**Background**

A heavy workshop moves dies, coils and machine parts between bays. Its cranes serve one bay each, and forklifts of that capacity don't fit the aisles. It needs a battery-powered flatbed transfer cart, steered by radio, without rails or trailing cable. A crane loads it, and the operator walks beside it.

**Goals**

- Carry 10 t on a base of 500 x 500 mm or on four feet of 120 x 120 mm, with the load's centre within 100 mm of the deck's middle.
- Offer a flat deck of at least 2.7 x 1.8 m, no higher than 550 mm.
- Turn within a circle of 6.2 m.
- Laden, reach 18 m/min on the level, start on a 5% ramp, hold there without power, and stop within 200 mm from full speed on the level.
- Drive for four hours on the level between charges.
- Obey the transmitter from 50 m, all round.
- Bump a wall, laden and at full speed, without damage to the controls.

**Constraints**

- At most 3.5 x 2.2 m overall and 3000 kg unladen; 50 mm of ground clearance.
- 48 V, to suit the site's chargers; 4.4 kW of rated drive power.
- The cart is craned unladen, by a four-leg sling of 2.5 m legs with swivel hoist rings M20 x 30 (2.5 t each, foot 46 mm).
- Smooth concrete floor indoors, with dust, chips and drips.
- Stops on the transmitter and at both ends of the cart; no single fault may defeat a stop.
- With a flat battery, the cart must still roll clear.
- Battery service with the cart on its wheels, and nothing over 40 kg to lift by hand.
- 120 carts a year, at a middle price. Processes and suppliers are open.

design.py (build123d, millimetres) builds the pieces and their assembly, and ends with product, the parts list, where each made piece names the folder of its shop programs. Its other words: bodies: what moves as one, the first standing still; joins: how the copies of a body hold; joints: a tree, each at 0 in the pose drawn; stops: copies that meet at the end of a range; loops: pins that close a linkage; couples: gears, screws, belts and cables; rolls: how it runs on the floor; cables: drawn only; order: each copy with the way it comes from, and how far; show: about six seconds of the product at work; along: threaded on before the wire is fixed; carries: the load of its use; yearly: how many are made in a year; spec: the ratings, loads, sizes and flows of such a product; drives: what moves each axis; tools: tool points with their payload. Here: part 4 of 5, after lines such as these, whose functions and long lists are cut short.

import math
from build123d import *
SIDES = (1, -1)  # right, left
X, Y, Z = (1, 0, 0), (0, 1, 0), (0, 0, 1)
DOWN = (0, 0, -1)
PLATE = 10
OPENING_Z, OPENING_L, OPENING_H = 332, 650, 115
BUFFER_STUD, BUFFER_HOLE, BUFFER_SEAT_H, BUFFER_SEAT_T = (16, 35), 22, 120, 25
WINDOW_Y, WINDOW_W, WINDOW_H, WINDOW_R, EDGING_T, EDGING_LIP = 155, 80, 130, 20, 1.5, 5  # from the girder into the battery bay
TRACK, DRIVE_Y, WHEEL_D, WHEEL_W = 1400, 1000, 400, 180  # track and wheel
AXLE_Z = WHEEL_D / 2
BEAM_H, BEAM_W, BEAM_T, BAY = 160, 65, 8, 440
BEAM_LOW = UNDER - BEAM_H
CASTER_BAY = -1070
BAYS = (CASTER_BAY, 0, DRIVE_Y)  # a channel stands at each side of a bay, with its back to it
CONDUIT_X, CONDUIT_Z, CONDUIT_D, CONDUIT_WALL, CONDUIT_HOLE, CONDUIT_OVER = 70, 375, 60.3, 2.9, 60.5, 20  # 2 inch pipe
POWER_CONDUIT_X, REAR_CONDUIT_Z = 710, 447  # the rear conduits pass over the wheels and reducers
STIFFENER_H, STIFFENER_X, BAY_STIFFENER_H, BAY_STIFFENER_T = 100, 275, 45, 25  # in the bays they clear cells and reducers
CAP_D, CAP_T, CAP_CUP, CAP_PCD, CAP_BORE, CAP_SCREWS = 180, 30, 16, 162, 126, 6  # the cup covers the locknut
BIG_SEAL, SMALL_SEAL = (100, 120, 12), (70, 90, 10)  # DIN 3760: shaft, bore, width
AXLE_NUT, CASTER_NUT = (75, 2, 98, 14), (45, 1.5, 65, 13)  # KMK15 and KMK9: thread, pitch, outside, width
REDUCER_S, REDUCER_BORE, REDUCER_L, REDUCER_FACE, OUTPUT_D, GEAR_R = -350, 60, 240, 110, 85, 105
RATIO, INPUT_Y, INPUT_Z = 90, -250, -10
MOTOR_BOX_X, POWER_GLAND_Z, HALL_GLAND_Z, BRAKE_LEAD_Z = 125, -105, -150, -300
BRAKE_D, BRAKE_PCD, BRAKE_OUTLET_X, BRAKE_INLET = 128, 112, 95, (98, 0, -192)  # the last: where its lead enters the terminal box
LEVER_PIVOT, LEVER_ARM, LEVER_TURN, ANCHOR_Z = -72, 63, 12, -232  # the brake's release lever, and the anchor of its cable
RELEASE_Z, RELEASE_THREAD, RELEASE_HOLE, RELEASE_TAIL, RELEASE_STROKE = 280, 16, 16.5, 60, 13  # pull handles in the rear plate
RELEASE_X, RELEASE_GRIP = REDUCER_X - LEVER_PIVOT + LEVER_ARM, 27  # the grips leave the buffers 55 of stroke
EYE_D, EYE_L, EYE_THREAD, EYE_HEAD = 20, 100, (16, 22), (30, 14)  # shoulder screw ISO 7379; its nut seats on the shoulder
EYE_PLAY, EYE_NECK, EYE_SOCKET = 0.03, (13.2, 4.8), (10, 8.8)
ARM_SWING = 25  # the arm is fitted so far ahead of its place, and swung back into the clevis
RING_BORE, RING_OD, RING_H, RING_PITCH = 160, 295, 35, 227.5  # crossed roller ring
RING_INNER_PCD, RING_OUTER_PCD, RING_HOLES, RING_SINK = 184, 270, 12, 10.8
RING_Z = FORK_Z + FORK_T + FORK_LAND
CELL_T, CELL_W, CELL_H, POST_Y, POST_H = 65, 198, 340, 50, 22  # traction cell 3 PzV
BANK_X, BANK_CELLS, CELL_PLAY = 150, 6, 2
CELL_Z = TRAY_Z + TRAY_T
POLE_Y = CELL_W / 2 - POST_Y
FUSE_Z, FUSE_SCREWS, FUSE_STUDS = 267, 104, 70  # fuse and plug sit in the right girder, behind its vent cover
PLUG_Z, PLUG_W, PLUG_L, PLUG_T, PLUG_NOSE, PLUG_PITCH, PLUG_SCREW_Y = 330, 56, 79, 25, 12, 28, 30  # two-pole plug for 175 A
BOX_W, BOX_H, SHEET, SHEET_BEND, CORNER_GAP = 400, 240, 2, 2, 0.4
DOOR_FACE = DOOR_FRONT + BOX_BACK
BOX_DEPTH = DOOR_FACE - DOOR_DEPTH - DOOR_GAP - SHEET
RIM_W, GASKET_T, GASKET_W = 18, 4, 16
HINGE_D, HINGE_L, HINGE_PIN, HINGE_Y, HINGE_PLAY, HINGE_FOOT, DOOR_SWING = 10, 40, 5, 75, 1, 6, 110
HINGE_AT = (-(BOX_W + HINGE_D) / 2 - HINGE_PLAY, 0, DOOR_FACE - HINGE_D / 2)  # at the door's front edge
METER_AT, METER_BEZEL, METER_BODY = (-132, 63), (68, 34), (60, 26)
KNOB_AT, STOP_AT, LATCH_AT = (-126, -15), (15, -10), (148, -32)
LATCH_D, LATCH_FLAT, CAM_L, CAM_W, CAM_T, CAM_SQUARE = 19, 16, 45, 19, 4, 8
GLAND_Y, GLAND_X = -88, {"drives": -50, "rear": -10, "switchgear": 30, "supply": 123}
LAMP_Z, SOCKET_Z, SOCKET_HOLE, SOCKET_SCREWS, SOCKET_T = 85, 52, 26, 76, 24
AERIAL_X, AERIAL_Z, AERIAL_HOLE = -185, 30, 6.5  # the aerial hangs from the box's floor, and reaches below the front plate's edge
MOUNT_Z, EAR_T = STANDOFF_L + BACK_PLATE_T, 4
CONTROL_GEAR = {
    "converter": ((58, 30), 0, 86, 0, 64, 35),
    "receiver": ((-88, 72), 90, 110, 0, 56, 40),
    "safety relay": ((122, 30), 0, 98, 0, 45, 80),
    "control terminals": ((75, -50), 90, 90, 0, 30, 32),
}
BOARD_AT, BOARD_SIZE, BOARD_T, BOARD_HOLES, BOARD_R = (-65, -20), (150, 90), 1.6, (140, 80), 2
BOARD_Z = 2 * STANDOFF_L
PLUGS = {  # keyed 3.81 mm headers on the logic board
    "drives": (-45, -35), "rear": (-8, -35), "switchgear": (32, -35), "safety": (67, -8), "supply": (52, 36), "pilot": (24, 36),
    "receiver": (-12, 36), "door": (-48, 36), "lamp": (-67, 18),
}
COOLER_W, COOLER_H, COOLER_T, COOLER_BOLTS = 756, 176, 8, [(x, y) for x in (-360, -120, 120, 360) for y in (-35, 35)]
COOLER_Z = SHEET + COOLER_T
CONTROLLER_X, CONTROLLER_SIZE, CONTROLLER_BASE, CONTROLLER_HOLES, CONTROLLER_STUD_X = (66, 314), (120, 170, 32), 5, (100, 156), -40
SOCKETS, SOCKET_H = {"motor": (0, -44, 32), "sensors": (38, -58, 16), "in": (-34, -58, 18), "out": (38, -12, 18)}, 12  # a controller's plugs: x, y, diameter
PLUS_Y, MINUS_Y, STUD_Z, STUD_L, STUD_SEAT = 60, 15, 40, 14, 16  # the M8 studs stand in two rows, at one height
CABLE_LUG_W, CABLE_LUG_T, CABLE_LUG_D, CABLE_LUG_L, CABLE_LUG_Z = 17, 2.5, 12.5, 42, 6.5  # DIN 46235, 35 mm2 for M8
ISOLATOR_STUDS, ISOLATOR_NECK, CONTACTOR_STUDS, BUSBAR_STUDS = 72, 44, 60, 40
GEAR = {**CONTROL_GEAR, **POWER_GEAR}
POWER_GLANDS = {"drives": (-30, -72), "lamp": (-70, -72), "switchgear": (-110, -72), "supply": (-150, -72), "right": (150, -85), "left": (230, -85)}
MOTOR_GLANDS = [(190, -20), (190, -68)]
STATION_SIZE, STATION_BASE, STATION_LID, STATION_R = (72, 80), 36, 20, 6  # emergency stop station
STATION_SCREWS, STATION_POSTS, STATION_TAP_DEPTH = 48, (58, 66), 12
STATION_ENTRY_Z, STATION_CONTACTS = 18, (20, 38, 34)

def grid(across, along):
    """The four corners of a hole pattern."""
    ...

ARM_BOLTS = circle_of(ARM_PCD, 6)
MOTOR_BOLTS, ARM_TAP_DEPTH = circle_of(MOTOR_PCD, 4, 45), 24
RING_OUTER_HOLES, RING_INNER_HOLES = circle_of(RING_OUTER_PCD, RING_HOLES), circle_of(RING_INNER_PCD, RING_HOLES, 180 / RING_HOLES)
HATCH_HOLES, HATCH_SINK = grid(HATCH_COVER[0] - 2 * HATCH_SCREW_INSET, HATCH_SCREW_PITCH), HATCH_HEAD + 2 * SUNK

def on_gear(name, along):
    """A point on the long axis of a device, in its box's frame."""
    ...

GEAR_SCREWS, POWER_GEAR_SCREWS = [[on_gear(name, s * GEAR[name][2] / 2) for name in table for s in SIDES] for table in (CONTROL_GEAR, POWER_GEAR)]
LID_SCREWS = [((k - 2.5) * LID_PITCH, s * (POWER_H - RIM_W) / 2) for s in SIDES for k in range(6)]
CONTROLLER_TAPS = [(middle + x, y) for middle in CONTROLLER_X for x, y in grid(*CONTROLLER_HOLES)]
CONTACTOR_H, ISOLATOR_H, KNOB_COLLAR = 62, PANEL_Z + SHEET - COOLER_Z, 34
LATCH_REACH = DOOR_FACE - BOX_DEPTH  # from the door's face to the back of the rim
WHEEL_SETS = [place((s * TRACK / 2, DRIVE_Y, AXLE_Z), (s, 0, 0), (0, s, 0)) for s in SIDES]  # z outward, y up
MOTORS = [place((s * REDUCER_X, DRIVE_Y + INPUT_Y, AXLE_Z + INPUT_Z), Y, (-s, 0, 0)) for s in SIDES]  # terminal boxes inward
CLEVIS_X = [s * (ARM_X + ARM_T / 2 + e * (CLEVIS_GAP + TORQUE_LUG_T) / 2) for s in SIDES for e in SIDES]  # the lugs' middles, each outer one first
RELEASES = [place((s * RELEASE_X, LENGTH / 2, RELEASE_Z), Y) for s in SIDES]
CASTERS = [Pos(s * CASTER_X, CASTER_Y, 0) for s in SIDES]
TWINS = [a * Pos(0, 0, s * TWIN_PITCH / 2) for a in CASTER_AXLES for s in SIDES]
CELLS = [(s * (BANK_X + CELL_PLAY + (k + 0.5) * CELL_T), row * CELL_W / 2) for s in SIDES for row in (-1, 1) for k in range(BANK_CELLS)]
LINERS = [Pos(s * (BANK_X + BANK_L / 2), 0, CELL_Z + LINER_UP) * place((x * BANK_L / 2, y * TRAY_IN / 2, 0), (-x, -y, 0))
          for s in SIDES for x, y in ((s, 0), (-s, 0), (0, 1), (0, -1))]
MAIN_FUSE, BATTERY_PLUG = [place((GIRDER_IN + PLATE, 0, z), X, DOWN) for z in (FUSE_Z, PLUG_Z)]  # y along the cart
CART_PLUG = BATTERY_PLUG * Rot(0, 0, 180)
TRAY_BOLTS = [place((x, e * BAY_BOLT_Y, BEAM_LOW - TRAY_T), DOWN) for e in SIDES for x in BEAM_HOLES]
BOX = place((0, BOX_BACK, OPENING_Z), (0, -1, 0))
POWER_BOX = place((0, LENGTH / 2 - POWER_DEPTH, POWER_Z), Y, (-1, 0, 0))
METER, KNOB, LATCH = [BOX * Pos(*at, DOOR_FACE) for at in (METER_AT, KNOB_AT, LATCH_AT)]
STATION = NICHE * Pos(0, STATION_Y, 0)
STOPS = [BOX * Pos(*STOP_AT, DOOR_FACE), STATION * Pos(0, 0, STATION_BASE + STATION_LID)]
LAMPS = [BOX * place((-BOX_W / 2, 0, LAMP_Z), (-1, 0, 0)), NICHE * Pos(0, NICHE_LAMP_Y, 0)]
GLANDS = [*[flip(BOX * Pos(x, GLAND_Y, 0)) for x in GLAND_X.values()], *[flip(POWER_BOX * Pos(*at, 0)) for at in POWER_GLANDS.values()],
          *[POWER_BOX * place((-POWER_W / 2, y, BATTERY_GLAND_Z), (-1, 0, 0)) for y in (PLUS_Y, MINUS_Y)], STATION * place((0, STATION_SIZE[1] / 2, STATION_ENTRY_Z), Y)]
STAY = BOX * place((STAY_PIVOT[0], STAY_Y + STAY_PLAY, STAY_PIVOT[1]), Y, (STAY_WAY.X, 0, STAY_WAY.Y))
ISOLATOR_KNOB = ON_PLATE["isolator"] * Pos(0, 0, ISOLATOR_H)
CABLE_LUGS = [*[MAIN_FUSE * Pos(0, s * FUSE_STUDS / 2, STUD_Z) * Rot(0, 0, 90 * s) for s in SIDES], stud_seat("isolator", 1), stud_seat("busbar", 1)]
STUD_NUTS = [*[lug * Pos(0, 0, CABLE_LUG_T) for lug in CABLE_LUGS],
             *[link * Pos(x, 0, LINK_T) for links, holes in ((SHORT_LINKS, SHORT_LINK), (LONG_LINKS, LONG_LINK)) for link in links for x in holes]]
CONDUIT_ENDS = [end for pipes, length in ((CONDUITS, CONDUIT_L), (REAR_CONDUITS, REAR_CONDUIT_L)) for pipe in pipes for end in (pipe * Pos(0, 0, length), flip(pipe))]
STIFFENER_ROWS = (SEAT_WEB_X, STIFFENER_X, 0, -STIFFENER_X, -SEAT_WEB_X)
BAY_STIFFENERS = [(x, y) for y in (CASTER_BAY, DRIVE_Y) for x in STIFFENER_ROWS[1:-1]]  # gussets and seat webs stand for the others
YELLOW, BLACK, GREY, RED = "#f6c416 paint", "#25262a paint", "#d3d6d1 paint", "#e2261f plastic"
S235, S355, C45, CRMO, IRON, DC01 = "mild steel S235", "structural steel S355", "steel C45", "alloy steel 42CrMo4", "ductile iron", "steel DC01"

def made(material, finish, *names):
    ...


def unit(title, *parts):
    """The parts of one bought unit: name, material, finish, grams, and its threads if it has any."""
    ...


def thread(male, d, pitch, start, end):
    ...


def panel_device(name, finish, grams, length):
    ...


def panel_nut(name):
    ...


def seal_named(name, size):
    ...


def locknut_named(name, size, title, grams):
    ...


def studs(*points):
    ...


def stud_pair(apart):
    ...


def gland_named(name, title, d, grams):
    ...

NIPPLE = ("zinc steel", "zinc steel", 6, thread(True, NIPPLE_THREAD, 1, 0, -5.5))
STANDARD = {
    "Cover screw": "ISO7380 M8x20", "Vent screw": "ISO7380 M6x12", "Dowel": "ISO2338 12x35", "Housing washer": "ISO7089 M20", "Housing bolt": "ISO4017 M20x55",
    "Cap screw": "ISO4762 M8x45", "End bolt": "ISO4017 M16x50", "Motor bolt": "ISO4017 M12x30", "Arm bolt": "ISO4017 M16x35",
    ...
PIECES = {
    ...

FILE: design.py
    **made(CRMO, "ground steel", "Drive axle", "Caster axle"),
    **made(IRON, "#54585c paint", "Drive hub", "Caster hub", "Bearing housing"),
    **made(C45, "blackened steel", "Blind cap", "Seal cap", "End washer", "Pad sleeve", "Distance sleeve"),
    **made(C45, "ground steel", "Axle spacer", "Seal ring"),
    **made(S355, BLACK, "Cross beam", "Vent beam", "Bay stiffener", "Front stiffener", "Rear stiffener", "Caster plate", "Fork plate", "Fork cheek"),
    **made("rubber NR", "black rubber", "Caster pad"),
    **made("aluminium 5052-H32", "aluminium", "Cooling plate"),
    **made("copper", "tin", "Short link", "Long link"),
    **made(DC01, GREY, "Box", "Box rim", "Door", "Power box", "Rear panel"),
    **made(S235, GREY, "Power box flange", "Stay lug", "Stay block"),
    **made(DC01, "zinc steel", "Door stay", "Housing shim"),
    **made("foam", "black foam", "Door gasket", "Panel gasket", "Cell cushion", "Cell liner"),
    **made(S235, "zinc steel", "Back plate"),
    **made("FR4", "green", "Logic board"),
    **{name: {"bought": size} for name, size in STANDARD.items()},
    "Hatch screw": {"bought": "ISO10642 M8x20", "finish": YELLOW},  # the heads in the deck are touched in with its paint
    "Blanking screw": {"bought": "ISO4026 M20x20", "finish": YELLOW},
    **unit("polyurethane crane buffer 100 x 90 with M16 stud", ("Buffer", "TPU", RED, 620, thread(True, BUFFER_STUD[0], 2, 0, -BUFFER_STUD[1]))),
    **unit("ribbed push-in end bush for 2 inch conduit", ("Conduit bush", "LDPE", "black plastic", 8)),
    **unit("rubber grommet for a 50 mm hole, 2 mm panel", ("Edge grommet", "rubber EPDM", "black rubber", 9)),
    **unit("rubber edge trim, U section for 10 mm plate, cut to length", ("Window edging", "rubber EPDM", "black rubber", 16)),
    **unit("parallel key DIN6885 A 22 x 14 x 140, steel C45", ("Wheel key", C45, "bright steel", 327)),
    **unit("parallel key DIN6885 A 18 x 11 x 180, steel C45", ("Drive key", C45, "bright steel", 274)),
    **unit("polyurethane press-on tyre, moulded to order, 400 x 180 x 280, 95 Shore A, 55 kN",
           ("Drive tyre band", S235, "blackened steel", 12900), ("Drive tyre", "polyurethane", "#2a2724 plastic", 11500)),
    **unit("polyurethane press-on tyre, moulded to order, crowned, 300 x 100 x 220, 95 Shore A, 22 kN",
           ("Caster tyre band", S235, "blackened steel", 4500), ("Caster tyre", "polyurethane", "#2a2724 plastic", 2900)),
    **seal_named("Housing seal", BIG_SEAL), **seal_named("Cap seal", SMALL_SEAL), **seal_named("Wheel seal", SMALL_SEAL),
    **unit("spherical roller bearing 22216, 80 x 140 x 33, static 270 kN",
           ("Axle bearing outer ring", "bearing steel 100Cr6", "ground steel", 880), ("Axle bearing inner ring", "bearing steel 100Cr6", "ground steel", 1220)),
    **unit("taper roller bearing 30210, 50 x 90 x 21.75",
           ("Wheel bearing outer ring", "bearing steel 100Cr6", "ground steel", 180), ("Wheel bearing inner ring", "bearing steel 100Cr6", "ground steel", 360)),
    **unit("sealed, bolted crossed roller bearing 160 x 295 x 35, static 173 kN", ("Swivel outer ring", "bearing steel 100Cr6", "ground steel", 6546),
           ("Swivel inner ring", "bearing steel 100Cr6", "ground steel", 4854, *[thread(False, 10, 1.5, (x, y, 0), (x, y, RING_H)) for x, y in RING_INNER_HOLES])),
    **locknut_named("Axle locknut", AXLE_NUT, "KMK15", 370), **locknut_named("Caster locknut", CASTER_NUT, "KMK9", 170),
    **unit("hardened clamping washer DIN 6340 for M8, 23 x 4", ("Tray washer", C45, "blackened steel", 11)),
    **unit("serrated flange nut DIN 6923, M8", ("Stud nut", "zinc steel", "zinc steel", 7, thread(False, 8, 1.25, 0, 8))),
    **unit("crimp lug DIN 46235, 35 mm2, for M8", ("Cable lug", "copper", "tin", 21)),
    **unit("pan head shoulder screw DIN 923, M5 x 2.5", ("Stay screw", "zinc steel", "zinc steel", 4, thread(True, 5, 0.8, 0, -7))),
    **unit("grease nipple M10x1, DIN 71412 A, straight", ("Cap nipple", *NIPPLE), ("Caster nipple", *NIPPLE)),
    **unit("angled lubricating nipple, 90 degrees, thread M10 x 1", ("Angled nipple", *NIPPLE)),
    **unit("helical-bevel reducer size 87, 90 to 1, 2700 N m, hollow shaft 60, IEC 100 B5 input",
           ("Reducer case", "cast iron", "#1d5fb4 paint", 62000,
            *[thread(False, 16, 2, (s * REDUCER_FACE, y, z), (s * (REDUCER_FACE - ARM_TAP_DEPTH), y, z)) for s in SIDES for y, z in ARM_BOLTS],
            *[thread(False, 12, 1.75, (x, INPUT_Y, INPUT_Z + z), (x, INPUT_Y + 18, INPUT_Z + z)) for x, z in MOTOR_BOLTS]),
           ("Reducer output", "case-hardening steel 16MnCr5", "ground steel", 22000), ("Reducer input", "case-hardening steel 16MnCr5", "ground steel", 1600)),
    **unit("brushless brake motor 48 V 2.2 kW 1500 rpm 14 N m, 35 N m peak, IP54, Hall sensors, spring-applied brake 16 N m 24 V 30 W with release lever and lever switch",
           ("Motor housing", "aluminium A380", "#1d5fb4 paint", 7500), ("Motor stator", "electrical steel M400-50A", "copper", 11500),
           ("Motor rotor", C45, "ground steel", 7000), ("Hall board", "FR4", "green", 40), ("Brake coil", S235, "zinc steel", 2300),
           ("Brake lever", S235, "zinc steel", 55), ("Brake plate", S235, "blackened steel", 600), ("Brake disc", "aluminium with friction linings", "dark grey plastic", 255),
           ("Motor fan", "PP", "black plastic", 110), ("Motor cowl", DC01, "#1d5fb4 paint", 850)),
    **unit("turn-to-lock T-handle actuator with pull cable, for a bulkhead", ("Release body", "zinc steel", "zinc steel", 60, thread(True, RELEASE_THREAD, 1.5, 0, -22)),
           ("Release handle", "steel rod with a nylon grip", "black plastic", 50),
           ("Release nut", "zinc steel", "zinc steel", 10, thread(False, RELEASE_THREAD, 1.5, -PLATE, -PLATE - 6))),
    **unit("shoulder screw 20 x 100, M16, ISO 7379, 12.9",
           ("Eye bolt", "alloy steel 12.9", "blackened steel", 346, thread(True, EYE_THREAD[0], 2, -EYE_NECK[1], -EYE_THREAD[1]))),
    **unit("rubber-metal bush 20 x 50 x 48 / 55", ("Arm bush", "steel sleeves bonded with rubber", "blackened steel", 380)),
    **unit("sealed lead-acid traction cell 2 V 180 Ah, 198 x 65 x 362", ("Cell", "PP", "#3f8f4a plastic", 11900)),
    **unit("brushless motor controller 48 V, 60 A steady, 150 A peak, speed loop on the Hall input, CAN bus with heartbeat, enable input and clamped 24 V brake output",
           ("Motor controller", "aluminium base with a plastic cover", "dark grey plastic", 1100, *studs(*[(CONTROLLER_STUD_X, y) for y in (PLUS_Y, MINUS_Y)]))),
    **unit("steel 180 degree cabinet hinge to weld on, 10 across and 40 long", ("Box knuckle", S235, GREY, 25), ("Door knuckle", S235, GREY, 16)),
    **unit("headed pin 5 x 40 with knurled tip, for the cabinet hinge", ("Hinge pin", S235, "zinc steel", 7)),
    **unit("fuse 160 A 80 V in a covered stud holder", ("Main fuse", "PBT-GF30 V0", "black plastic", 180, *stud_pair(FUSE_STUDS))),
    **unit("two-pole battery plug 175 A, keyed for 48 V, pair of like halves",
           ("Battery plug", "PC V0", "#1468d2 plastic", 150), ("Cart plug", "PC V0", "#1468d2 plastic", 150)),
    **unit("covered two-stud busbar 250 A with two fused taps, 40 A and 10 A, 80 V", ("Fuse block", "PBT-GF30 V0", "black plastic", 180, *stud_pair(FUSE_STUDS))),
    **unit("battery isolator switch 48 V 250 A with a long neck", ("Isolator", "PBT-GF30 V0", "black plastic", 420, *stud_pair(ISOLATOR_STUDS)), ("Isolator knob", "PA6", RED, 8)),
    **unit("DC contactor 48 V 200 A with mirror contact and auxiliary make contact of 6 A, coil 24 V 12 W", ("Main contactor", "PBT-GF30 V0", "dark grey plastic", 650, *stud_pair(CONTACTOR_STUDS))),
    **unit("two-stud busbar 250 A with cover", ("Minus busbar", "PBT-GF30 V0", "black plastic", 120, *stud_pair(BUSBAR_STUDS))),
    **unit("precharge unit 48 V, resistor 22 ohm 50 W and relay with 24 V coil", ("Precharge unit", "aluminium A380", "aluminium", 150)),
    **unit("two-channel safety relay 24 V, category 4, with cross-fault detection, monitored reset and force-guided contacts of 6 A", ("Safety relay", "PA6 V0", "#f2d21b plastic", 300)),
    **unit("terminal strip, 12 ways, 6 mm2, 41 A", ("Power terminals", "PA6 V0", "grey plastic", 110)),
    **unit("terminal strip, 8 ways, 6 mm2, 41 A", ("Control terminals", "PA6 V0", "grey plastic", 75)),
    **unit("sealed DC converter 48 V to 24 V, 6 A, with input fuse", ("Converter", "aluminium A380", "aluminium", 300)),
    **unit("proportional radio receiver 433 MHz 24 V, CAN bus, two stop contacts and a start contact, 100 m", ("Radio receiver", "ABS V0", "#e8a317 plastic", 260)),
    **gland_named("Gland", "cable gland M20 x 1.5, cable 7 to 13 mm, nylon, IP68", 20, 13),
    **gland_named("Motor gland", "nylon dome gland with short thread M32 x 1.5, for cable of 13 to 20 mm, IP68", 32, 32),
    **unit("panel battery meter 48 V", ("Battery meter", "ABS V0", "black plastic", 45), ("Meter window", "PC", "#39463c plastic", 2)),
    **unit("push-on retaining clip for a 60 x 26 panel meter", ("Meter clip", "PA6", "black plastic", 5)),
    **unit("panel selector switch 22 mm, 2 positions, maintained, 1 NO, 60 V DC 6 A", panel_device("Power switch body", "black plastic", 14, 13),
           ("Power switch knob", "PA6", "black plastic", 8), panel_nut("Power switch nut"), ("Power switch contacts", "PA6", "grey plastic", 20)),
    **unit("emergency stop button 22 mm, 40 mm head, twist release, 2 NC", panel_device("Stop button body", "black plastic", 14, 13),
           ("Stop button head", "PA6", RED, 14), panel_nut("Stop button nut"), ("Stop button contacts", "PA6", "grey plastic", 28)),
    **unit("emergency stop station 72 x 80 x 56, IP66, 40 mm head, twist release, 2 NC contacts in its base",
           ("Stop station base", "PC V0", "dark grey plastic", 95,
            *[thread(False, 4, 0.7, (x, y, STATION_BASE), (x, y, STATION_BASE - STATION_TAP_DEPTH)) for x, y in grid(*STATION_POSTS)]),
           ("Stop station lid", "PC V0", "#f2d21b plastic", 50), ("Stop station head", "PA6", RED, 14)),
    **unit("keyed quarter-turn door latch with handle and 32 x 80 escutcheon", ("Latch body", "zinc", "chrome", 85, thread(True, LATCH_D, 1, 0, -20)),
           ("Latch barrel", "zinc", "chrome", 55, thread(False, 4, 0.7, 0.2 - LATCH_REACH - CAM_T, 10 - LATCH_REACH))),
    **unit("thin nut M19 x 1 for the door latch", ("Latch nut", "zinc steel", "zinc steel", 3, thread(False, LATCH_D, 1, -SHEET, -SHEET - 3))),
    **unit("flat cam 45 mm for the door latch", ("Latch cam", DC01, "zinc steel", 28)),
    **unit("wide washer ISO7093 4.3 x 12 x 1", ("Cam washer", "zinc steel", "zinc steel", 1)),
    **unit("sounder lamp 24 V 3 W, LED, 90 dB, M22 stem", panel_device("Sounder lamp base", "black plastic", 90, 18),
           ("Sounder lamp lens", "PC", "#8e1420 plastic", 40), panel_nut("Sounder lamp nut")),
    **unit("stub aerial 433 MHz with bulkhead nut", ("Aerial", "ABS", "black plastic", 12, thread(True, 6, 0.75, 0, -10)),
           ("Aerial nut", "brass C360", "brass", 0.5, thread(False, 6, 0.75, -SHEET, -SHEET - 2))),
    **unit("charging socket 48 V 50 A, keyed, with a pilot contact that the plug opens", ("Charging socket", "PC V0", "#1468d2 plastic", 160)),
}


def of(name, count, *sets):
    """The names of a piece's copies, which come count to a set: those of the first set, or of the sets named."""
    return [f"{name}-{k * count + i + 1}" for k in sets or (0,) for i in range(count)]


def each(k, *names):
    """The k-th copy of several pieces, counted from 0."""
    return [f"{name}-{k + 1}" for name in names]


def joined(how, firsts, *seconds):
    return [[a, b, how] for a in ([firsts] if isinstance(firsts, str) else firsts) for b in seconds]


def put(names, way=None, travel=0):
    return {"put": [names] if isinstance(names, str) else names, **({"from": list(way), "travel": travel} if way else {})}


def lead(names, *moves):
    """A step with several straight moves, from the copy's place outward."""
    return {**put(names), "path": [list(move) for move in moves]}


def group(name, *steps):
    return {"group": name, "steps": list(steps)}


def point(where, *at):
    return list((where * Pos(*at)).position)


def girder_walls(k):
    """A girder's cross walls: two on the wheel seat, two at the ends of its pocket, two at the ends of the caster's, and two at the
    battery bay. The inner web closes the girder, so it is welded only to the pockets' four."""
    return of("Seat gusset", 2, k) + of("Belly diaphragm", 3, k) + of("Waist diaphragm", 3, k)


HANDS = ("right", "left")
FRONT, BACK = (0, -1, 0), Y
MOTOR_PARTS = ("Motor housing", "Motor stator", "Motor rotor", "Hall board", "Brake coil", "Brake lever", "Brake plate", "Brake disc", "Motor fan", "Motor cowl")
TWIN_NAMES = [f"{hand} caster {which} wheel" for hand in HANDS for which in ("outer", "inner")]
DOOR_PARTS = ("Door", "Battery meter", "Meter window", "Meter clip", "Power switch body", "Power switch nut", "Power switch contacts",
              "Stop button body", "Stop button nut", "Stop button contacts", "Latch body", "Latch nut", "Stay lug", "Stay screw")

# The caster plates give 0.3 on their pads, and the gear motors rock on their bushes; both count as part of the frame
BODIES = {"frame": ["Deck-1"]}
JOINTS, JOINS, COUPLES, DRIVES = [], [], [], []
for k, (hand, s) in enumerate(zip(HANDS, SIDES)):
    BODIES[f"{hand} wheel"] = [
        *each(k, "Drive axle", "Wheel key", "Drive key", "Drive hub", "Drive tyre band", "Drive tyre", "Axle spacer", "Reducer output", "End washer", "End bolt"),
        *of("Axle bearing inner ring", 2, k), *of("Axle locknut", 2, k)]
    BODIES[f"{hand} rotor"] = each(k, "Motor rotor", "Brake disc", "Motor fan", "Reducer input")
    BODIES[f"{hand} fork"] = [
        *each(k, "Fork plate", "Swivel inner ring", "Caster axle", "Caster locknut"), *of("Fork cheek", 2, k), *of("Fork screw", RING_HOLES, k),
        *of("Caster nipple", 2, k), *of("Wheel bearing inner ring", 4, k), *of("Seal ring", 4, k), *of("Distance sleeve", 2, k)]
    BODIES[f"{hand} brake lever"], BODIES[f"{hand} release"] = each(k, "Brake lever"), each(k, "Release handle")
    JOINTS += [
        {"name": f"{hand} wheel", "type": "hinge", "on": "frame", "moves": f"{hand} wheel", "at": point(WHEEL_SETS[k], 0, 0, 0), "axis": X},
        {"name": f"{hand} rotor", "type": "hinge", "on": "frame", "moves": f"{hand} rotor", "at": point(MOTORS[k], 0, 0, 0), "axis": Y},
        {"name": f"{hand} swivel", "type": "hinge", "on": "frame", "moves": f"{hand} fork", "at": point(CASTERS[k], 0, 0, RING_Z), "axis": Z},
        # For towing, a handle at the rear frees each brake; the quarter turn that locks it is not listed
        {"name": f"{hand} release", "type": "slide", "on": "frame", "moves": f"{hand} release", "at": point(RELEASES[k], 0, 0, 0), "axis": BACK,
         "range": [0, RELEASE_STROKE], "holds_by": each(k, "Release body", "Release handle")},
        {"name": f"{hand} brake lever", "type": "hinge", "on": "frame", "moves": f"{hand} brake lever", "at": point(MOTORS[k], LEVER_PIVOT, 0, BRAKE_LEAD_Z),
         "axis": (0, 0, s), "range": [0, LEVER_TURN]},
    ]
    COUPLES += [
        {"follows": f"{hand} rotor", "drive": f"{hand} wheel", "ratio": RATIO, "between": each(k, "Reducer input", "Reducer output"), "unit": True},
        {"follows": f"{hand} brake lever", "drive": f"{hand} release", "ratio": LEVER_TURN / RELEASE_STROKE, "cable": True},
    ]
    # 14 N m x 90 x 0.85, and 35 N m for some seconds. Laden, a spin from rest at friction 0.7 takes 2200 N m; the brake gives 16 x 90 = 1440
    DRIVES.append({"joint": f"{hand} wheel", "by": each(k, "Motor stator", "Motor rotor"), "rated": 1070, "peak": 2650, "speed": 100, "brake": True})
for k, name in enumerate(TWIN_NAMES):
    BODIES[name] = [*each(k, "Caster hub", "Caster tyre band", "Caster tyre"), *of("Wheel bearing outer ring", 2, k), *of("Wheel seal", 2, k)]
    JOINTS.append({"name": name, "type": "hinge", "on": f"{HANDS[k // 2]} fork", "moves": name, "at": point(TWINS[k], 0, 0, 0), "axis": X})
BODIES.update({"door": [*each(0, *DOOR_PARTS), *of("Door knuckle", 2)], "latch": each(0, "Latch barrel", "Latch cam", "Cam washer", "Cam screw"), "knob": ["Power switch knob-1"],
               "front stop": ["Stop button head-1"], "rear stop": ["Stop station head-1"], "stay": ["Door stay-1"], "isolator": ["Isolator knob-1"]})
JOINTS += [
    {"name": "door", "type": "hinge", "on": "frame", "moves": "door", "at": point(BOX, *HINGE_AT), "axis": DOWN, "range": [0, DOOR_SWING], "after": {"latch": 90}},
    {"name": "latch", "type": "hinge", "on": "door", "moves": "latch", "at": point(LATCH, 0, 0, 0), "axis": FRONT, "range": [0, 90], "holds_by": ["Latch body-1", "Latch barrel-1"]},
    {"name": "stay", "type": "hinge", "on": "door", "moves": "stay", "at": point(STAY, 0, 0, 0), "axis": Z},
    {"name": "isolator", "type": "hinge", "on": "frame", "moves": "isolator", "at": point(ISOLATOR_KNOB, 0, 0, 0), "axis": BACK, "range": [0, 90]},
    {"name": "knob", "type": "hinge", "on": "door", "moves": "knob", "at": point(KNOB, 0, 0, 0), "axis": FRONT, "range": [-90, 0]},
    # A stop button latches when pressed, and a twist frees it; only its stroke is listed
    {"name": "front stop", "type": "slide", "on": "door", "moves": "front stop", "at": point(STOPS[0], 0, 0, 0), "axis": BACK, "range": [0, 5]},
    {"name": "rear stop", "type": "slide", "on": "frame", "moves": "rear stop", "at": point(STOPS[1], 0, 0, 0), "axis": FRONT, "range": [0, 5]},
]

# The frame, forks and tray are MAG welded; the boxes' rims, the hinges and the stay's seats are TIG welded.
# Seals, bushes, dowels and hinge pins bring their own interference, and are drawn at their nominal size
BEAMS = of("Cross beam", 3) + of("Vent beam", 3)
for k in range(2):
    outer, inner, top, bottom, tail, band = each(k, "Outer web", "Inner web", "Top flange", "Bottom flange", "Tail flange", "Side band")
    walls, (outer_seat, inner_seat) = girder_walls(k), of("Wheel seat", 2, k)
    JOINS += [
        *joined("weld", outer, top, bottom, tail, band, outer_seat, *walls, *of("Lifting lug", 2, k), *of("Web strap", 2, k), f"Lashing boss-{k + 1}", "Deck-1", "Front plate-1", "Rear plate-1"),
        *joined("weld", inner, top, bottom, tail, outer_seat, *BEAMS, "Deck-1", "Front plate-1", "Rear plate-1"),
        *joined("weld", top, *walls), *joined("weld", outer_seat, *walls[:4]), *joined("weld", inner, *walls[2:6]), *joined("weld", band, "Deck-1", *of("Lifting lug", 2, k)),
        *joined("weld", f"Seat web-{k + 1}", inner_seat, *BEAMS[4:], "Deck-1"), *joined("weld", BEAMS[5], *of("Torque lug", 2, k), *of("Beam rib", 2, k)),
        [f"Torque lug-{2 * k + 1}", f"Bay stiffener-{BAY_STIFFENERS.index((SIDES[k] * STIFFENER_X, DRIVE_Y)) + 1}", "weld"],
        *joined("weld", f"Caster seat-{k + 1}", inner, *BEAMS[:2], *of("Caster gusset", 2, k)), *joined("weld", of("Caster gusset", 2, k), *BEAMS[:2]),
        *joined("weld", f"Box hanger-{k + 1}", BEAMS[0]), *joined("weld", f"Conduit-{k + 1}", *BEAMS[1:3]),
        [("Front plate-1", "Rear plate-1")[k], "Deck-1", "weld"], [f"Buffer block-{k + 1}", "Front plate-1", "weld"], *joined("weld", of("Buffer seat", 2, k), outer, inner),
        *joined("weld", of("Lifting boss", 2, k), outer, "Deck-1"), *joined("weld", f"End bearer-{k + 1}", "Deck-1", *BEAMS[2:4]),
        *joined("weld", f"Hatch cover-{k + 1}", *of("Hatch rib", 2, k)),
        *joined("weld", f"Fork plate-{k + 1}", *of("Fork cheek", 2, k)),
        *joined("weld", f"Box knuckle-{k + 1}", "Box rim-1", "Box-1"), *joined("weld", f"Door knuckle-{k + 1}", "Door-1"),
        [f"Cell cushion-{k + 1}", f"Cell clamp-{k + 1}", "glue"],
        *[[liner, wall, "glue"] for liner, wall in zip(of("Cell liner", 4, k), of("Tray end", 2, k) + 2 * ["Battery tray-1"])],
        *joined("press", f"Box knuckle-{k + 1}", f"Hinge pin-{k + 1}"),
        *joined("press", f"Drive hub-{k + 1}", *each(k, "Drive axle", "Drive tyre band")),
        *joined("press", f"Drive axle-{k + 1}", *of("Axle bearing inner ring", 2, k)),
        *joined("press", f"Seal cap-{k + 1}", f"Cap seal-{k + 1}"), *joined("press", f"Torque arm-{k + 1}", f"Arm bush-{k + 1}"),
    ]
for k in range(4):
    JOINS += [
        *joined("press", f"Bearing housing-{k + 1}", f"Housing seal-{k + 1}", *of("Dowel", 2, k)),
        *joined("press", f"Caster hub-{k + 1}", f"Caster tyre band-{k + 1}", *of("Wheel bearing outer ring", 2, k), *of("Wheel seal", 2, k)),
    ]
for k, pipe in enumerate(of("Conduit", 2) + of("Rear conduit", 3)):
    JOINS += joined("press", pipe, *of("Conduit bush", 2, k))
for k, (_, y) in enumerate(BAY_STIFFENERS):
    JOINS += joined("weld", f"Bay stiffener-{k + 1}", "Deck-1", *BEAMS[2 * BAYS.index(y):][:2])
FRONT_STIFFENERS, REAR_STIFFENERS = [of(f"{end} stiffener", len(STIFFENER_ROWS)) for end in ("Front", "Rear")]
JOINS += [
    *joined("weld", of("Side band", 2), "Front plate-1", "Rear plate-1"), ["Niche-1", "Rear plate-1", "weld"], *joined("weld", "Middle bearer-1", *BEAMS[2:4]),
    *joined("weld", "Deck-1", *BEAMS), *joined("weld", FRONT_STIFFENERS, "Deck-1", *BEAMS[1:3]), *joined("weld", REAR_STIFFENERS, "Deck-1", *BEAMS[3:5]),
    *joined("weld", of("Rear conduit", 3), *BEAMS[3:]), *joined("weld", "Stay block-1", "Box-1", "Box rim-1"), ["Stay lug-1", "Door-1", "weld"],
    *joined("weld", "Battery tray-1", *of("Tray end", 4)), ["Box-1", "Box rim-1", "weld"], ["Door gasket-1", "Box rim-1", "glue"],
    *joined("press", "Box-1", *of("Plate standoff", 4), *of("Socket nut", 2)), *joined("press", "Back plate-1", *of("Board standoff", 4)),
    ["Power box-1", "Power box flange-1", "weld"], ["Panel gasket-1", "Power box flange-1", "glue"], ["Edge grommet-1", "Rear panel-1", "snap"],
    ["Meter clip-1", "Battery meter-1", "clamp"], *joined("glue", "Inner web-1", *of("Window edging", 2)),
]


def girder(k):
    inward, outward = (-SIDES[k], 0, 0), (SIDES[k], 0, 0)
    return group(
        f"{HANDS[k]} girder", put(f"Outer web-{k + 1}"), put(f"Top flange-{k + 1}", inward, 150),
        put(girder_walls(k) + of("Buffer seat", 2, k), inward, 150), put(f"Wheel seat-{2 * k + 1}", inward, 150),
        put(each(k, "Bottom flange", "Tail flange"), inward, 150), put(f"Inner web-{k + 1}", inward, 100),
        put(of("Web strap", 2, k) + each(k, "Lashing boss"), outward, 40))


def wheel_set(k):
    """A drive wheel on its axle between two housings, built on the bench."""
    ways, steps = ((SIDES[k], 0, 0), (-SIDES[k], 0, 0)), []
    for n, way in zip((2 * k, 2 * k + 1), ways):
        steps += [
            group(f"housing {n + 1}", put(f"Bearing housing-{n + 1}"), put(of("Dowel", 2, n), Z, 30), put(f"Housing seal-{n + 1}", way, 100)),
            put(f"@housing {n + 1}", way, 380), put(each(n, "Axle bearing outer ring", "Axle bearing inner ring"), way, 350), put(f"Axle locknut-{n + 1}", way, 320)]
    return group(
        f"{HANDS[k]} wheel set", put(f"Drive axle-{k + 1}"), put(f"Wheel key-{k + 1}", (0, SIDES[k], 0), 30),
        group(f"drive wheel {k + 1}", put(f"Drive hub-{k + 1}"), put(each(k, "Drive tyre band", "Drive tyre"), ways[0], 190)),
        put(f"@drive wheel {k + 1}", ways[0], 280), put(f"Axle spacer-{k + 1}", ways[0], 100), *steps,
        put(f"Blind cap-{k + 1}", ways[0], 40), put(f"Seal cap-{k + 1}", ways[1], 320), put(f"Cap seal-{k + 1}", ways[1], 290),
        put(f"Cap nipple-{k + 1}", ways[0], 20), put(f"Angled nipple-{k + 1}", ways[1], 10),
        *[put(of("Cap screw", CAP_SCREWS, 2 * k + n), way, 50) for n, way in enumerate(ways)], put(f"Drive key-{k + 1}", (0, SIDES[k], 0), 30),
        put(of("Housing shim", 2, k), Z, 120))


def drive_steps(k):
    inward, outward = (-SIDES[k], 0, 0), (SIDES[k], 0, 0)
    return [
        wheel_set(k), put(f"@{HANDS[k]} wheel set", DOWN, 420), put(of("Housing washer", 8, k), DOWN, 200), put(of("Housing bolt", 8, k), DOWN, 250),
        group(f"{HANDS[k]} gear motor", put(each(k, "Reducer case", "Reducer output", "Reducer input")), put(each(k, *MOTOR_PARTS), FRONT, 70),
              put(of("Motor bolt", 4, k), FRONT, 35)),
        lead(f"@{HANDS[k]} gear motor", (-SIDES[k] * REDUCER_L, 0, 0), (0, 0, -430)),
        group(f"arm {k + 1}", put(f"Torque arm-{k + 1}"), put(f"Arm bush-{k + 1}", inward, 50)),
        {**lead(f"@arm {k + 1}", (-SIDES[k] * 40, 0, 0), (0, 0, -480)), "turn": {"at": point(WHEEL_SETS[k], 0, 0, 0), "axis": X, "angle": ARM_SWING}},
        put(of("Arm bolt", len(ARM_BOLTS), k), inward, 40), put(f"End washer-{k + 1}", inward, 20), put(f"End bolt-{k + 1}", inward, 55),
        put(f"Eye bolt-{k + 1}", outward, 125), put(f"Eye nut-{k + 1}", inward, 40),
        put(each(k, "Release body", "Release handle"), BACK, 70), put(f"Release nut-{k + 1}", FRONT, 60)]

def twin_steps(n):
    ways = ((SIDES[n // 2], 0, 0), (-SIDES[n // 2], 0, 0))
    bearing = [put(each(2 * n + i, "Wheel bearing outer ring", "Wheel bearing inner ring"), way, 45) for i, way in enumerate(ways)]
    return [
        group(f"twin {n + 1}", put(f"Caster hub-{n + 1}"), put(each(n, "Caster tyre band", "Caster tyre"), ways[0], 130),
              bearing[0], put(f"Distance sleeve-{n + 1}", ways[1], 95), bearing[1],
              *[put(f"{name}-{2 * n + i + 1}", way, 25) for name in ("Wheel seal", "Seal ring") for i, way in enumerate(ways)]),
        put(f"@twin {n + 1}", DOWN, 320)]


def caster_steps(k):
    inward, outward = (-SIDES[k], 0, 0), (SIDES[k], 0, 0)
    return [
        group(f"swivel {k + 1}", put(f"Caster plate-{k + 1}"), put(each(k, "Swivel outer ring", "Swivel inner ring"), DOWN, 40), put(of("Ring screw", RING_HOLES, k), DOWN, 55)),
        put(f"Caster pad-{k + 1}", DOWN, 340), put(f"@swivel {k + 1}", DOWN, 340), put(of("Pad sleeve", 4, k), DOWN, 340), put(of("Caster bolt", 4, k), DOWN, 360),
        group(f"fork {k + 1}", put(f"Fork plate-{k + 1}"), put(of("Fork cheek", 2, k), DOWN, 50)),
        put(f"@fork {k + 1}", DOWN, 280), put(of("Fork screw", RING_HOLES, k), DOWN, 280), *twin_steps(2 * k), *twin_steps(2 * k + 1),
        put(f"Caster axle-{k + 1}", inward, 330), put(f"Caster locknut-{k + 1}", outward, 25),
        put(f"Caster nipple-{2 * k + 1}", outward, 15), put(f"Caster nipple-{2 * k + 2}", inward, 15)]


def sounder_lamp(k, way, behind, travel):
    return [put(each(k, "Sounder lamp base", "Sounder lamp lens"), way, travel), put(f"Sounder lamp nut-{k + 1}", behind, 25)]


LEFT, OUT_OF_BOX, BUSHES = (-1, 0, 0), (0, -150, 0), of("Conduit bush", len(CONDUIT_ENDS))
BOX_GLANDS, BACK_GLANDS, END_GLANDS = slice(len(GLAND_X)), slice(len(GLAND_X), -3), slice(-3, -1)  # the last gland is the stop station's
ALL_GLANDS, GLAND_NUTS, LUGS, NUTS = of("Gland", len(GLANDS)), of("Gland nut", len(GLANDS)), of("Cable lug", len(CABLE_LUGS)), of("Stud nut", len(STUD_NUTS))
ORDER = [
    girder(0), girder(1), put("@right girder"), put(BEAMS, LEFT, 100),
    put(FRONT_STIFFENERS + REAR_STIFFENERS, LEFT, 1400), put("@left girder", LEFT, 100),
    put(of("Conduit", 2), FRONT, 1200), put(of("Rear conduit", 3), BACK, 1150),
    put(of("Caster seat", 2), DOWN, 350), put(of("Caster gusset", 4), Z, 60), put(of("Seat web", 2), Z, 170), put(["Wheel seat-2", "Wheel seat-4"], DOWN, 250),
    put(of("Torque lug", len(CLEVIS_X)), DOWN, 350), put(of("Beam rib", len(CLEVIS_X)), BACK, 70), put(of("Bay stiffener", len(BAY_STIFFENERS)), Z, 90),
    put(["Middle bearer-1", *of("End bearer", 2)], Z, 90), put(of("Box hanger", 2), FRONT, 150), put("Deck-1", Z, 50), put(of("Lifting boss", 4), Z, 110),
    put("Side band-1", X, 80), put("Side band-2", LEFT, 80), put(of("Lifting lug", 2, 0), X, 80), put(of("Lifting lug", 2, 1), LEFT, 80),
    put("Front plate-1", FRONT, 50), put(of("Buffer block", 2), FRONT, 40), group("rear plate", put("Rear plate-1"), put("Niche-1", FRONT, 20)), put("@rear plate", BACK, 90),
    lead(BUSHES[::2], (0, BEAM_W + 5, 0), (0, 0, -250)), lead(BUSHES[1::2], (0, -25, 0), (0, 0, -250)), put(of("Window edging", 2), LEFT, 30),
    *drive_steps(0), *drive_steps(1), *caster_steps(0), *caster_steps(1),
    # The empty tray is bolted in while the frame lies upside down, and stays there
    group("tray", put("Battery tray-1"), put(of("Tray end", 4), Z, 280), put(of("Cell liner", len(LINERS)), Z, 330)),
    put("@tray", DOWN, 400), put(of("Tray washer", len(TRAY_BOLTS)), DOWN, 280), put(of("Tray bolt", len(TRAY_BOLTS)), DOWN, 280),
    group("power gear", put("Cooling plate-1"), put(of("Motor controller", 2), BACK, 30), put(of("Controller screw", len(CONTROLLER_TAPS)), BACK, 70),
          put(["Isolator-1", "Isolator knob-1"], BACK, 30), put(each(0, "Fuse block", "Main contactor", "Minus busbar", "Precharge unit", "Power terminals"), BACK, 70),
          put(of("Power gear screw", len(POWER_GEAR_SCREWS)), BACK, 70), put(of("Short link", 2) + of("Long link", 2), BACK, 30), put(NUTS[len(LUGS):], BACK, 30)),
    group("power box", put("Power box-1"), put("Power box flange-1", BACK, 20), put("Panel gasket-1", BACK, 20), put(ALL_GLANDS[BACK_GLANDS] + of("Motor gland", 2), FRONT, 20),
          put(GLAND_NUTS[BACK_GLANDS][:-2] + of("Motor gland nut", 2), BACK, 160), lead(GLAND_NUTS[BACK_GLANDS][-2:], (0, 30, 0), (0, 0, 20), (0, 130, 0)), put("@power gear", BACK, 160),
          put(of("Cooling plate washer", len(COOLER_BOLTS)), FRONT, 20), put(of("Cooling plate bolt", len(COOLER_BOLTS)), FRONT, 20)),
    put("@power box", BACK, 200), put(of("Flange screw", 4), BACK, 25), put(ALL_GLANDS[END_GLANDS], X, 20), lead(GLAND_NUTS[END_GLANDS], (-25, 0, 0), (0, 120, 0)),
    put(LUGS[2:], BACK, 120), put(NUTS[2:len(LUGS)], BACK, 120),
    group("rear panel", put("Rear panel-1"), put("Edge grommet-1", BACK, 15)), put("@rear panel", BACK, 70), put(of("Panel screw", len(LID_SCREWS)), BACK, 25),
    group("stop station", put("Stop station base-1"), put(ALL_GLANDS[-1], Z, 20), lead(GLAND_NUTS[-1], (0, 0, -10), (0, 50, 0))),
    lead("@stop station", (0, 0, -30), (0, 100, 0)), put(of("Station screw", 2), BACK, 100),
    put(["Stop station lid-1", "Stop station head-1"], BACK, 60), put(of("Station lid screw", 4), BACK, 60), *sounder_lamp(1, BACK, FRONT, 100),
    group("switchgear", put("Back plate-1"), put(of("Board standoff", 4), BACK, 20), put("Logic board-1", FRONT, 20), put(of("Board screw", 4), FRONT, 15),
          put(each(0, "Converter", "Radio receiver", "Safety relay", "Control terminals"), FRONT, 70), put(of("Switchgear screw", len(GEAR_SCREWS)), FRONT, 90)),
    group("control box", put("Box-1"), put("Stay block-1", FRONT, 50), put("Box rim-1", FRONT, 20), put(of("Box knuckle", 2), LEFT, 20), put(of("Plate standoff", 4), BACK, 20),
          lead(of("Socket nut", 2), (-30, 0, 0), OUT_OF_BOX), put("Door gasket-1", FRONT, 20), put(ALL_GLANDS[BOX_GLANDS], BACK, 20),
          lead(GLAND_NUTS[BOX_GLANDS], (0, -15, 0), (0, 0, 30), OUT_OF_BOX), lead("@switchgear", (0, -15, 0), (0, 0, -10), OUT_OF_BOX),
          put(of("Plate screw", 4), FRONT, 150), *sounder_lamp(0, LEFT, X, 25),
          put("Charging socket-1", X, 20), put(of("Socket screw", 2), X, 35)),
    put("@control box", FRONT, 200), put(of("Box screw", 4), FRONT, 180), put("Aerial-1", DOWN, 20), lead("Aerial nut-1", (0, 0, 28), (28, 0, 0), OUT_OF_BOX),
    group("door", put("Door-1"), put(of("Door knuckle", 2), LEFT, 20), put("Stay lug-1", BACK, 30), put("Door stay-1", BACK, 30), put("Stay screw-1", Z, 20),
          put(["Battery meter-1", "Meter window-1"], FRONT, 45), put("Meter clip-1", BACK, 45),
          put(["Power switch body-1", "Power switch knob-1"], FRONT, 20), put("Power switch nut-1", BACK, 20), put("Power switch contacts-1", BACK, 20),
          put(["Stop button body-1", "Stop button head-1"], FRONT, 20), put("Stop button nut-1", BACK, 20), put("Stop button contacts-1", BACK, 20),
          put(["Latch body-1", "Latch barrel-1"], FRONT, 40), put("Latch nut-1", BACK, 30),
          put("Latch cam-1", BACK, 15), put("Cam washer-1", BACK, 15), put("Cam screw-1", BACK, 15)),
    {**lead("@door", (-13, 0, 0), (0, -120, 0)), "turn": {"at": point(BOX, BOX_W / 2 - RIM_W, 0, BOX_DEPTH), "axis": Z, "angle": 3}},
    put(of("Hinge pin", 2), Z, 45), put("Stay peg-1", DOWN, 40),
    # With the cart on its wheels, the cells go in and come out through the hatch, one at a time, on a strap screwed to their poles
    *[put(of("Cell", len(CELLS))[i::2][j * 3:j * 3 + 3] + of("Cell", len(CELLS))[i::2][j * 3 + 6:j * 3 + 9], Z, 450) for i in range(2) for j in range(2)],
    put(of("Cell cushion", 2), Z, 110), put(of("Cell clamp", 2), Z, 110), put(of("Clamp bolt", 4), Z, 110), lead(of("Clamp nut", 4), (0, 0, -20), (0, 100, 0), (0, 0, 130)),
    *[group(f"{hand} hatch", put(f"Hatch cover-{k + 1}"), put(of("Hatch rib", 2, k), DOWN, 20)) for k, hand in enumerate(HANDS)],
    *[put(f"@{hand} hatch", Z, 70) for hand in HANDS], put(of("Hatch screw", 2 * len(HATCH_HOLES)), Z, 30), put(of("Blanking screw", 4), Z, 30),
    # The plug is mated last, behind the right vent cover, and pulled before the hatch is opened
    put("Main fuse-1", X, 200), put(of("Fuse screw", 2), X, 200), put(LUGS[:2], X, 160), put(NUTS[:2], X, 160),
    put(["Battery plug-1", "Cart plug-1"], X, 200), put(of("Plug screw", 2), X, 200),
    put("Vent cover-1", X, 70), put("Vent cover-2", LEFT, 70), put(of("Vent screw", 4, 0), X, 70), put(of("Vent screw", 4, 1), LEFT, 70),
    put("Axle cover-1", X, 70), put("Axle cover-2", LEFT, 70), put(of("Cover screw", 4, 0), X, 70), put(of("Cover screw", 4, 1), LEFT, 70),
    put(of("Buffer", 2, 0), FRONT, 40), put(of("Buffer", 2, 1), BACK, 40),
]


def cable(d, colour, *corners, first=(), last="frame"):
    """A cable along straight runs, with a bend of 3.5 diameters at each corner. Its first corners ride on the bodies in first, its end on last."""
    line = [Vector(p) for p in corners]
    ways = [(b - a).normalized() for a, b in zip(line, line[1:])]
    body = [*first, *["frame"] * (len(line) - len(first) - 1), last]
    through = [[body[0], list(line[0]), list(ways[0])]]
    for k, (a, b) in enumerate(zip(ways, ways[1:]), 1):
        reach = 3.5 * d * math.tan(math.radians(a.get_angle(b)) / 2)
        through += [[body[k], list(line[k] - a * reach), list(a)], [body[k], list(line[k] + b * reach), list(b)]]
    return {"d": d, "finish": f"{colour} rubber", "through": [*through, [body[-1], list(line[-1]), list(ways[-1])]]}


def boxed(*corners, box=BOX):
    return [point(box, *p) for p in corners]


def powered(*corners):
    return boxed(*corners, box=POWER_BOX)


def arch(start, end, z):
    """Up from one terminal of a box, across at the height z, and down to another."""
    return [start, (*start[:2], z), (*end[:2], z), end]


def terminal(name, x, y=0):
    """A point on a device's top, from its middle."""
    (mid_x, mid_y), *_, height = GEAR[name]
    return (mid_x + x, mid_y + y, height + (MOUNT_Z if name in CONTROL_GEAR else COOLER_Z))


def stud(name, s):
    return (*on_gear(name, s * GEAR[name][3] / 2), COOLER_Z + STUD_Z + STUD_L)


def plug(name):
    return (BOARD_AT[0] + PLUGS[name][0], BOARD_AT[1] + PLUGS[name][1], BOARD_Z + BOARD_T + 9)


def socket(k, name):
    return (CONTROLLER_X[k] + SOCKETS[name][0], SOCKETS[name][1], COOLER_Z + CONTROLLER_SIZE[2] + SOCKET_H)


def rearward(name, start, z, x, y):
    """From a terminal of the control box through its gland, between the casters, and along the conduits at x as far as y."""
    return [*boxed(*arch(start, (GLAND_X[name], GLAND_Y, 0), z)[:-1]), (GLAND_X[name], CASTER_BAY - 170, OPENING_Z + GLAND_Y),
            (x, CASTER_BAY + 120, CONDUIT_Z), (x, -CROSSING_Y, CONDUIT_Z), (x, CROSSING_Y, REAR_CONDUIT_Z), (x, y, REAR_CONDUIT_Z)]


def trunk(name, d, colour, start, z, x, *onward):
    """From the control box to the rear, and through a gland of the power box."""
    gland_x, _, gland_z = point(POWER_BOX, *POWER_GLANDS[name], 0)
    return cable(d, colour, *rearward(name, start, z, x, DROP_Y), (gland_x, DROP_Y, gland_z), *powered((*POWER_GLANDS[name], onward[0][2]), *onward))


def stop_lead():
    """From the logic board to the rear, along the last beam, and from above through the stop station's gland to its contacts."""
    (x, y, z), top, behind = point(STATION, 0, STATION_CONTACTS[1] / 2, STATION_ENTRY_Z), REAR_CONDUIT_Z + 18, DROP_Y + 30
    return cable(SIGNAL, "yellow", *rearward("rear", plug("rear"), 70, -CONDUIT_X, behind), (x, behind, top), (x, y, top), (x, y, z))


def lamp_lead():
    """From the rear lamp's stem, along the last beam, and through a gland of the power box to its terminals."""
    (x, y, z), (gland_x, _, gland_z) = point(LAMPS[1], 0, 0, -18), point(POWER_BOX, *POWER_GLANDS["lamp"], 0)
    top, behind = REAR_CONDUIT_Z - 18, DROP_Y + 13
    return cable(SIGNAL, "grey", (x, y, z), (x, behind, z), (x, behind, top), (gland_x, behind, top), (gland_x, behind, gland_z),
                 *powered(*arch((*POWER_GLANDS["lamp"], 0), terminal("power terminals", -30, 7), 114)[1:]))


def motor_lead(k, d, colour, outlet, gland_at, z, inlet, *between):
    """From a controller's plug through a gland, forward between the reducers, and sideways into the motor's terminal box."""
    end, (x, _, low) = point(MOTORS[k], MOTOR_BOX_X, 0, inlet), point(POWER_BOX, *gland_at, 0)
    return cable(d, colour, *powered(*arch(socket(k, outlet), (*gland_at, 0), z)[:-1]), (x, DRIVE_Y + 270, low), *between, (between[-1][0], *end[1:]), end)


def release_cables(k):
    """The sheath from the motor's anchor to the handle's body, over the axle; and the wire in it, from the brake's lever to the handle."""
    x, low, eye = SIDES[k] * RELEASE_X, AXLE_Z + INPUT_Z, LEVER_PIVOT - LEVER_ARM
    anchor, tail, rise = point(MOTORS[k], eye, 0, ANCHOR_Z), point(RELEASES[k], 0, 0, -RELEASE_TAIL), [(x, DRIVE_Y - 400, low), (x, DRIVE_Y - 150, RELEASE_Z)]
    return [cable(6, "black", anchor, *rise, tail),
            cable(2, "grey", point(MOTORS[k], eye, 0, BRAKE_LEAD_Z), *rise, point(RELEASES[k], 0, 0, 6 - RELEASE_TAIL), first=[f"{HANDS[k]} brake lever"], last=f"{HANDS[k]} release")]


def cell_links():
    """The 24 cells in series: from the right bank's outer end along one row of both banks, over the left clamp, and back along the other.
    Links and pole screws are fully insulated; the links between the banks dip under the cables that cross the bay."""
    xs, dip = [x for x, _ in CELLS[:BANK_CELLS]], BANK_X - 35
    links = [[(-xs[-1], POLE_Y * part, LINK_Z + rise) for part, rise in ((1, 0), (0.5, 11), (-0.5, 11), (-1, 0))]]
    for row in SIDES:
        half = [(xs[0], row * POLE_Y, LINK_Z), (dip, row * POLE_Y, LINK_Z), (dip, row * POLE_Y, BEAM_LOW - 30)]
        links.append(half + [(-x, y, z) for x, y, z in half[::-1]])
        links += [[(s * x, row * (CELL_W / 2 + (-1) ** k * POST_Y), LINK_Z) for x in xs[k:k + 2]] for s in SIDES for k in range(BANK_CELLS - 1)]
    return [cable(POWER, "black", *link) for link in links]


def plug_contact(half, x):
    return point(half, x * PLUG_PITCH / 2, PLUG_L - PLUG_NOSE, PLUG_T / 2)


def lug_mouth(k):
    return point(CABLE_LUGS[k], CABLE_LUG_L, 0, CABLE_LUG_Z)


def pole_lead(colour, s, *between):
    """From a pole of the battery through the rear window to its half of the plug; s is 1 for plus."""
    x, y, z = plug_contact(BATTERY_PLUG, -s)
    return cable(POWER, colour, (POLE_X, s * POLE_Y, LINK_Z), *[(u, v, w or z) for u, v, w in between], (x, WINDOW_LEAD_Y, z), (x, y, z))


def to_power_box(s, y, lug):
    """From y along the power conduit, and through the power box's end wall to a lug; s is 1 for plus."""
    (_, rear, low), x, z = lug_mouth(lug), POWER_CONDUIT_X + 8 * s, REAR_CONDUIT_Z + 8 * s
    return [(x, y, z), (x, rear, z), (x - 170 - 30 * s, rear, low), lug_mouth(lug)]


def door_lead(colour, lane, start, *onward):
    """From a device on the door to its hinged side, and through a hanging loop to the box."""
    x, top, low, front, back = LOOP_X + 6 * lane, 100 - 6 * lane, -80, 103, 74
    return cable(WIRE, colour, *boxed(start, (*start[:2], front), (x, start[1], front), (x, low, front), (x, low, back), (x, top, back), *onward), first=["door"] * 3)


POWER, MULTICORE, SIGNAL, WIRE = 11, 9, 7, 4  # 35 mm2, or 2 x 6 and 2 x 1.5; up to 8 x 1, screened; up to 10 x 0.5, screened; 2 x 1 or 4 x 0.25
LINK_Z, POLE_X, WINDOW_LEAD_Y = CELL_Z + CELL_H + POST_H - 6, CELLS[BANK_CELLS - 1][0], WINDOW_Y - 10
CROSSING_Y, DROP_Y = BAY / 2 - 60, DRIVE_Y + BAY / 2 + BEAM_W + 8  # where the cables rise over the battery, and drop behind the last beam
LOOP_X, CONTACTS_Z = -176, DOOR_FACE - 47
CART_PLUS, CART_MINUS = [plug_contact(CART_PLUG, s) for s in SIDES]
FUSE_X = lug_mouth(0)[0]

# Rails
#   48 V, 105 A rated and 200 A peak: 24 cells, plug and 160 A fuse behind the right vent cover; in the power box isolator, fuse block, main
#     contactor and both controllers; return by the minus busbar. Leads of 35 mm2 with crimp lugs, links of 60 mm2. Neither pole is tied to
#     the frame, and no mains come aboard.
#   48 V, 6 A: from the fuse block's 10 A tap to the precharge unit, and by the supply cable and the door's power switch to converter and meter.
#   48 V, 30 A: charging socket, by the supply cable to the fuse block's 40 A tap and the minus busbar; 6 mm2.
#   24 V, 6 A: converter to the logic board, which feeds receiver, safety relay, lamps and the controllers' logic. 5 V, 50 mA: made on the board.
# Loads and inputs
#   Each motor, 52 A rated and 130 A peak: its controller, by an 18 mm cable of 3 x 16 mm2. Each fan sits on its motor's shaft.
#   Its Hall sensors, its brake of 1.25 A and the brake's lever switch: the controller, by one 7 mm cable. A pulled release blocks both drives.
#   Commands: receiver, board and both controllers share a CAN bus, in the drives' cable. The board gives each wheel its speed, stepless from
#     0 to 21 m/min, limits turning to that speed at the front corners, and reads back speeds and faults. A fault, a speed error or a lost
#     heartbeat on either side stops both.
#   Stops: two channels, each through one contact of the receiver, the door's button and the rear button, to the safety relay, which finds
#     cross faults. The rear button has a cable of its own, without 24 V. The charging socket's pilot contact lies in the relay's supply.
#   One contact of the relay feeds the controllers' enable inputs and, through the contactor's make contact, both brakes; the other feeds the
#     contactor's coil: each stops the drives and closes the brakes alone.
#     Two-way suppressors on the board let these coils swing to 35 V the other way, so that they drop out in 0.45 of their time constant.
#     The controllers' enable inputs bear this; their brake outputs are clamped likewise, and have no freewheel diode.
#   The relay resets only on the start button, and only through the contactor's mirror contact, so a welded contactor bars the next start.
#   Precharge: at a start the board closes the precharge relay, 2.3 A at most, and the contactor once both controllers report 90% of the battery.
#   Sounder lamps: a board output; the rear one, with both coils and the mirror contact, by the switchgear cable. Its last two of 8 cores take
#     the brakes' feed of 2.5 A to the make contact and back to the board, from where it goes on in the drives' cable.
CABLES = [
    *cell_links(),
    pole_lead("red", 1, (600, POLE_Y, LINK_Z), (690, WINDOW_LEAD_Y, 0)),
    pole_lead("black", -1, (620, -POLE_Y, LINK_Z), (620, -POLE_Y, 0), (620, WINDOW_LEAD_Y, 0)),
    cable(POWER, "red", CART_PLUS, (CART_PLUS[0], -WINDOW_Y, CART_PLUS[2]), (FUSE_X, -WINDOW_Y, FUSE_Z), lug_mouth(1)),
    cable(POWER, "red", lug_mouth(0), (FUSE_X, WINDOW_Y, FUSE_Z), (745, WINDOW_Y, FUSE_Z), (745, 70, FUSE_Z), *to_power_box(1, 70, 2)),
    cable(POWER, "black", CART_MINUS, *[(x, -WINDOW_LEAD_Y, CART_MINUS[2]) for x in (CART_MINUS[0], POWER_CONDUIT_X - 8)], *to_power_box(-1, -20, 3)),
    # From box to box
    trunk("supply", POWER, "black", terminal("control terminals", -27), 88, CONDUIT_X, *arch((0, 0, 0), terminal("power terminals", 35, -6), 82)[2:]),
    trunk("switchgear", MULTICORE, "grey", plug("switchgear"), 70, 12 - CONDUIT_X, *arch((0, 0, 0), terminal("power terminals", -45, -6), 100)[2:]),
    trunk("drives", MULTICORE, "violet", plug("drives"), 70, -12 - CONDUIT_X, *arch((0, 0, 0), socket(0, "in"), 87)[2:]),
    # To the niche
    stop_lead(), lamp_lead(),
    # To the motors
    motor_lead(0, 18, "orange", "motor", MOTOR_GLANDS[0], 118, POWER_GLAND_Z, (150, 900, 250)),
    motor_lead(1, 18, "orange", "motor", MOTOR_GLANDS[1], 118, POWER_GLAND_Z, (-150, 1120, 240)),
    motor_lead(0, SIGNAL, "grey", "sensors", POWER_GLANDS["right"], 80, HALL_GLAND_Z, (120, 950, 190)),
    motor_lead(1, SIGNAL, "grey", "sensors", POWER_GLANDS["left"], 80, HALL_GLAND_Z, (-120, 1130, 190)),
    *[cable(6, "black", *boxed((BRAKE_OUTLET_X, 0, BRAKE_LEAD_Z), (122, 0, BRAKE_LEAD_Z), (122, 0, -255), (*BRAKE_INLET[:2], -215), BRAKE_INLET, box=m)) for m in MOTORS],
    *release_cables(0), *release_cables(1),
    # In the power box
    cable(MULTICORE, "violet", *powered(socket(0, "out"), (*socket(0, "out")[:2], 87), (190, 14, 87), (*socket(1, "in")[:2], 87), socket(1, "in"))),
    cable(5, "red", *powered(*arch(terminal("power terminals", 10, 7), terminal("fuses", -14, -8), 72))),
    cable(WIRE, "red", *powered(*arch(terminal("power terminals", 22, 7), terminal("fuses", 0, -8), 64))),
    cable(5, "black", *powered(*arch(terminal("power terminals", 46, 7), stud("busbar", 1), 84))),
    cable(5, "blue", *powered(*arch(terminal("power terminals", -14, 7), (*GEAR["contactor"][0], COOLER_Z + CONTACTOR_H), 92))),  # 6 x 0.25: coil and both contacts
    cable(WIRE, "blue", *powered(*arch(terminal("power terminals", 50, -4), terminal("precharge", -26, -8), 58))),
    cable(WIRE, "red", *powered(*arch(terminal("fuses", 14, -8), terminal("precharge", -20, 8), 66))),
    cable(WIRE, "red", *powered(*arch(terminal("precharge", 24), stud("contactor", -1), 94))),
    # In the control box
    cable(WIRE, "red", *boxed(*arch(terminal("converter", -20, -10), plug("supply"), 66))),
    cable(WIRE, "black", *boxed(*arch(terminal("converter", 0, -28), terminal("control terminals", -8, 7), 66))),
    cable(SIGNAL, "yellow", *boxed(plug("safety"), (*plug("safety")[:2], 90), (40, -22, 122), (*terminal("safety relay", 0, -30)[:2], 122), terminal("safety relay", 0, -30))),
    cable(6, "grey", *boxed(*arch(terminal("receiver", 10, -8), plug("receiver"), 78))),
    cable(3, "black", *boxed(terminal("receiver", -37, -12), (-125, 60, 68), (AERIAL_X, 50, 68), (AERIAL_X, 20, AERIAL_Z), (AERIAL_X, 10 - BOX_H / 2, AERIAL_Z))),
    cable(WIRE, "grey", *boxed((18 - BOX_W / 2, 0, LAMP_Z), (plug("lamp")[0], 0, LAMP_Z), plug("lamp"))),
    cable(5, "red", *boxed((BOX_W / 2 - 10, -6, SOCKET_Z + 4), (171, -6, SOCKET_Z + 4), (171, -56, 70), (105, -56, 70), terminal("control terminals", 30, -6))),
    cable(5, "black", *boxed((BOX_W / 2 - 10, 6, SOCKET_Z + 4), (158, 6, SOCKET_Z + 4), (158, -43, 70), (95, -43, 70), terminal("control terminals", 20, 7))),
    cable(3, "blue", *boxed((BOX_W / 2 - 10, 0, SOCKET_Z - 5), (150, 0, SOCKET_Z - 5), (150, -28, 56), (70, -28, 76), (*plug("pilot")[:2], 76), plug("pilot"))),
    door_lead("blue", 0, (*METER_AT, DOOR_FACE - 35), (58, 100, 80), (58, 58, 80), terminal("converter", 0, 28)),
    door_lead("yellow", 1, (STOP_AT[0], STOP_AT[1] + 14, CONTACTS_Z), (plug("door")[0], 94, 66), (*plug("door")[:2], 66), plug("door")),
    door_lead("red", 2, (KNOB_AT[0], KNOB_AT[1] + 14, CONTACTS_Z), (-142, 88, 76), (-115, 88, 94), (80, 88, 94), (80, -43, 94), terminal("control terminals", 5, 7)),
    door_lead("red", 3, (KNOB_AT[0], KNOB_AT[1] - 14, CONTACTS_Z), (-140, 80, 88), (40, 58, 88), terminal("converter", -18, 28)),
]

PAYLOAD_KG = 10000
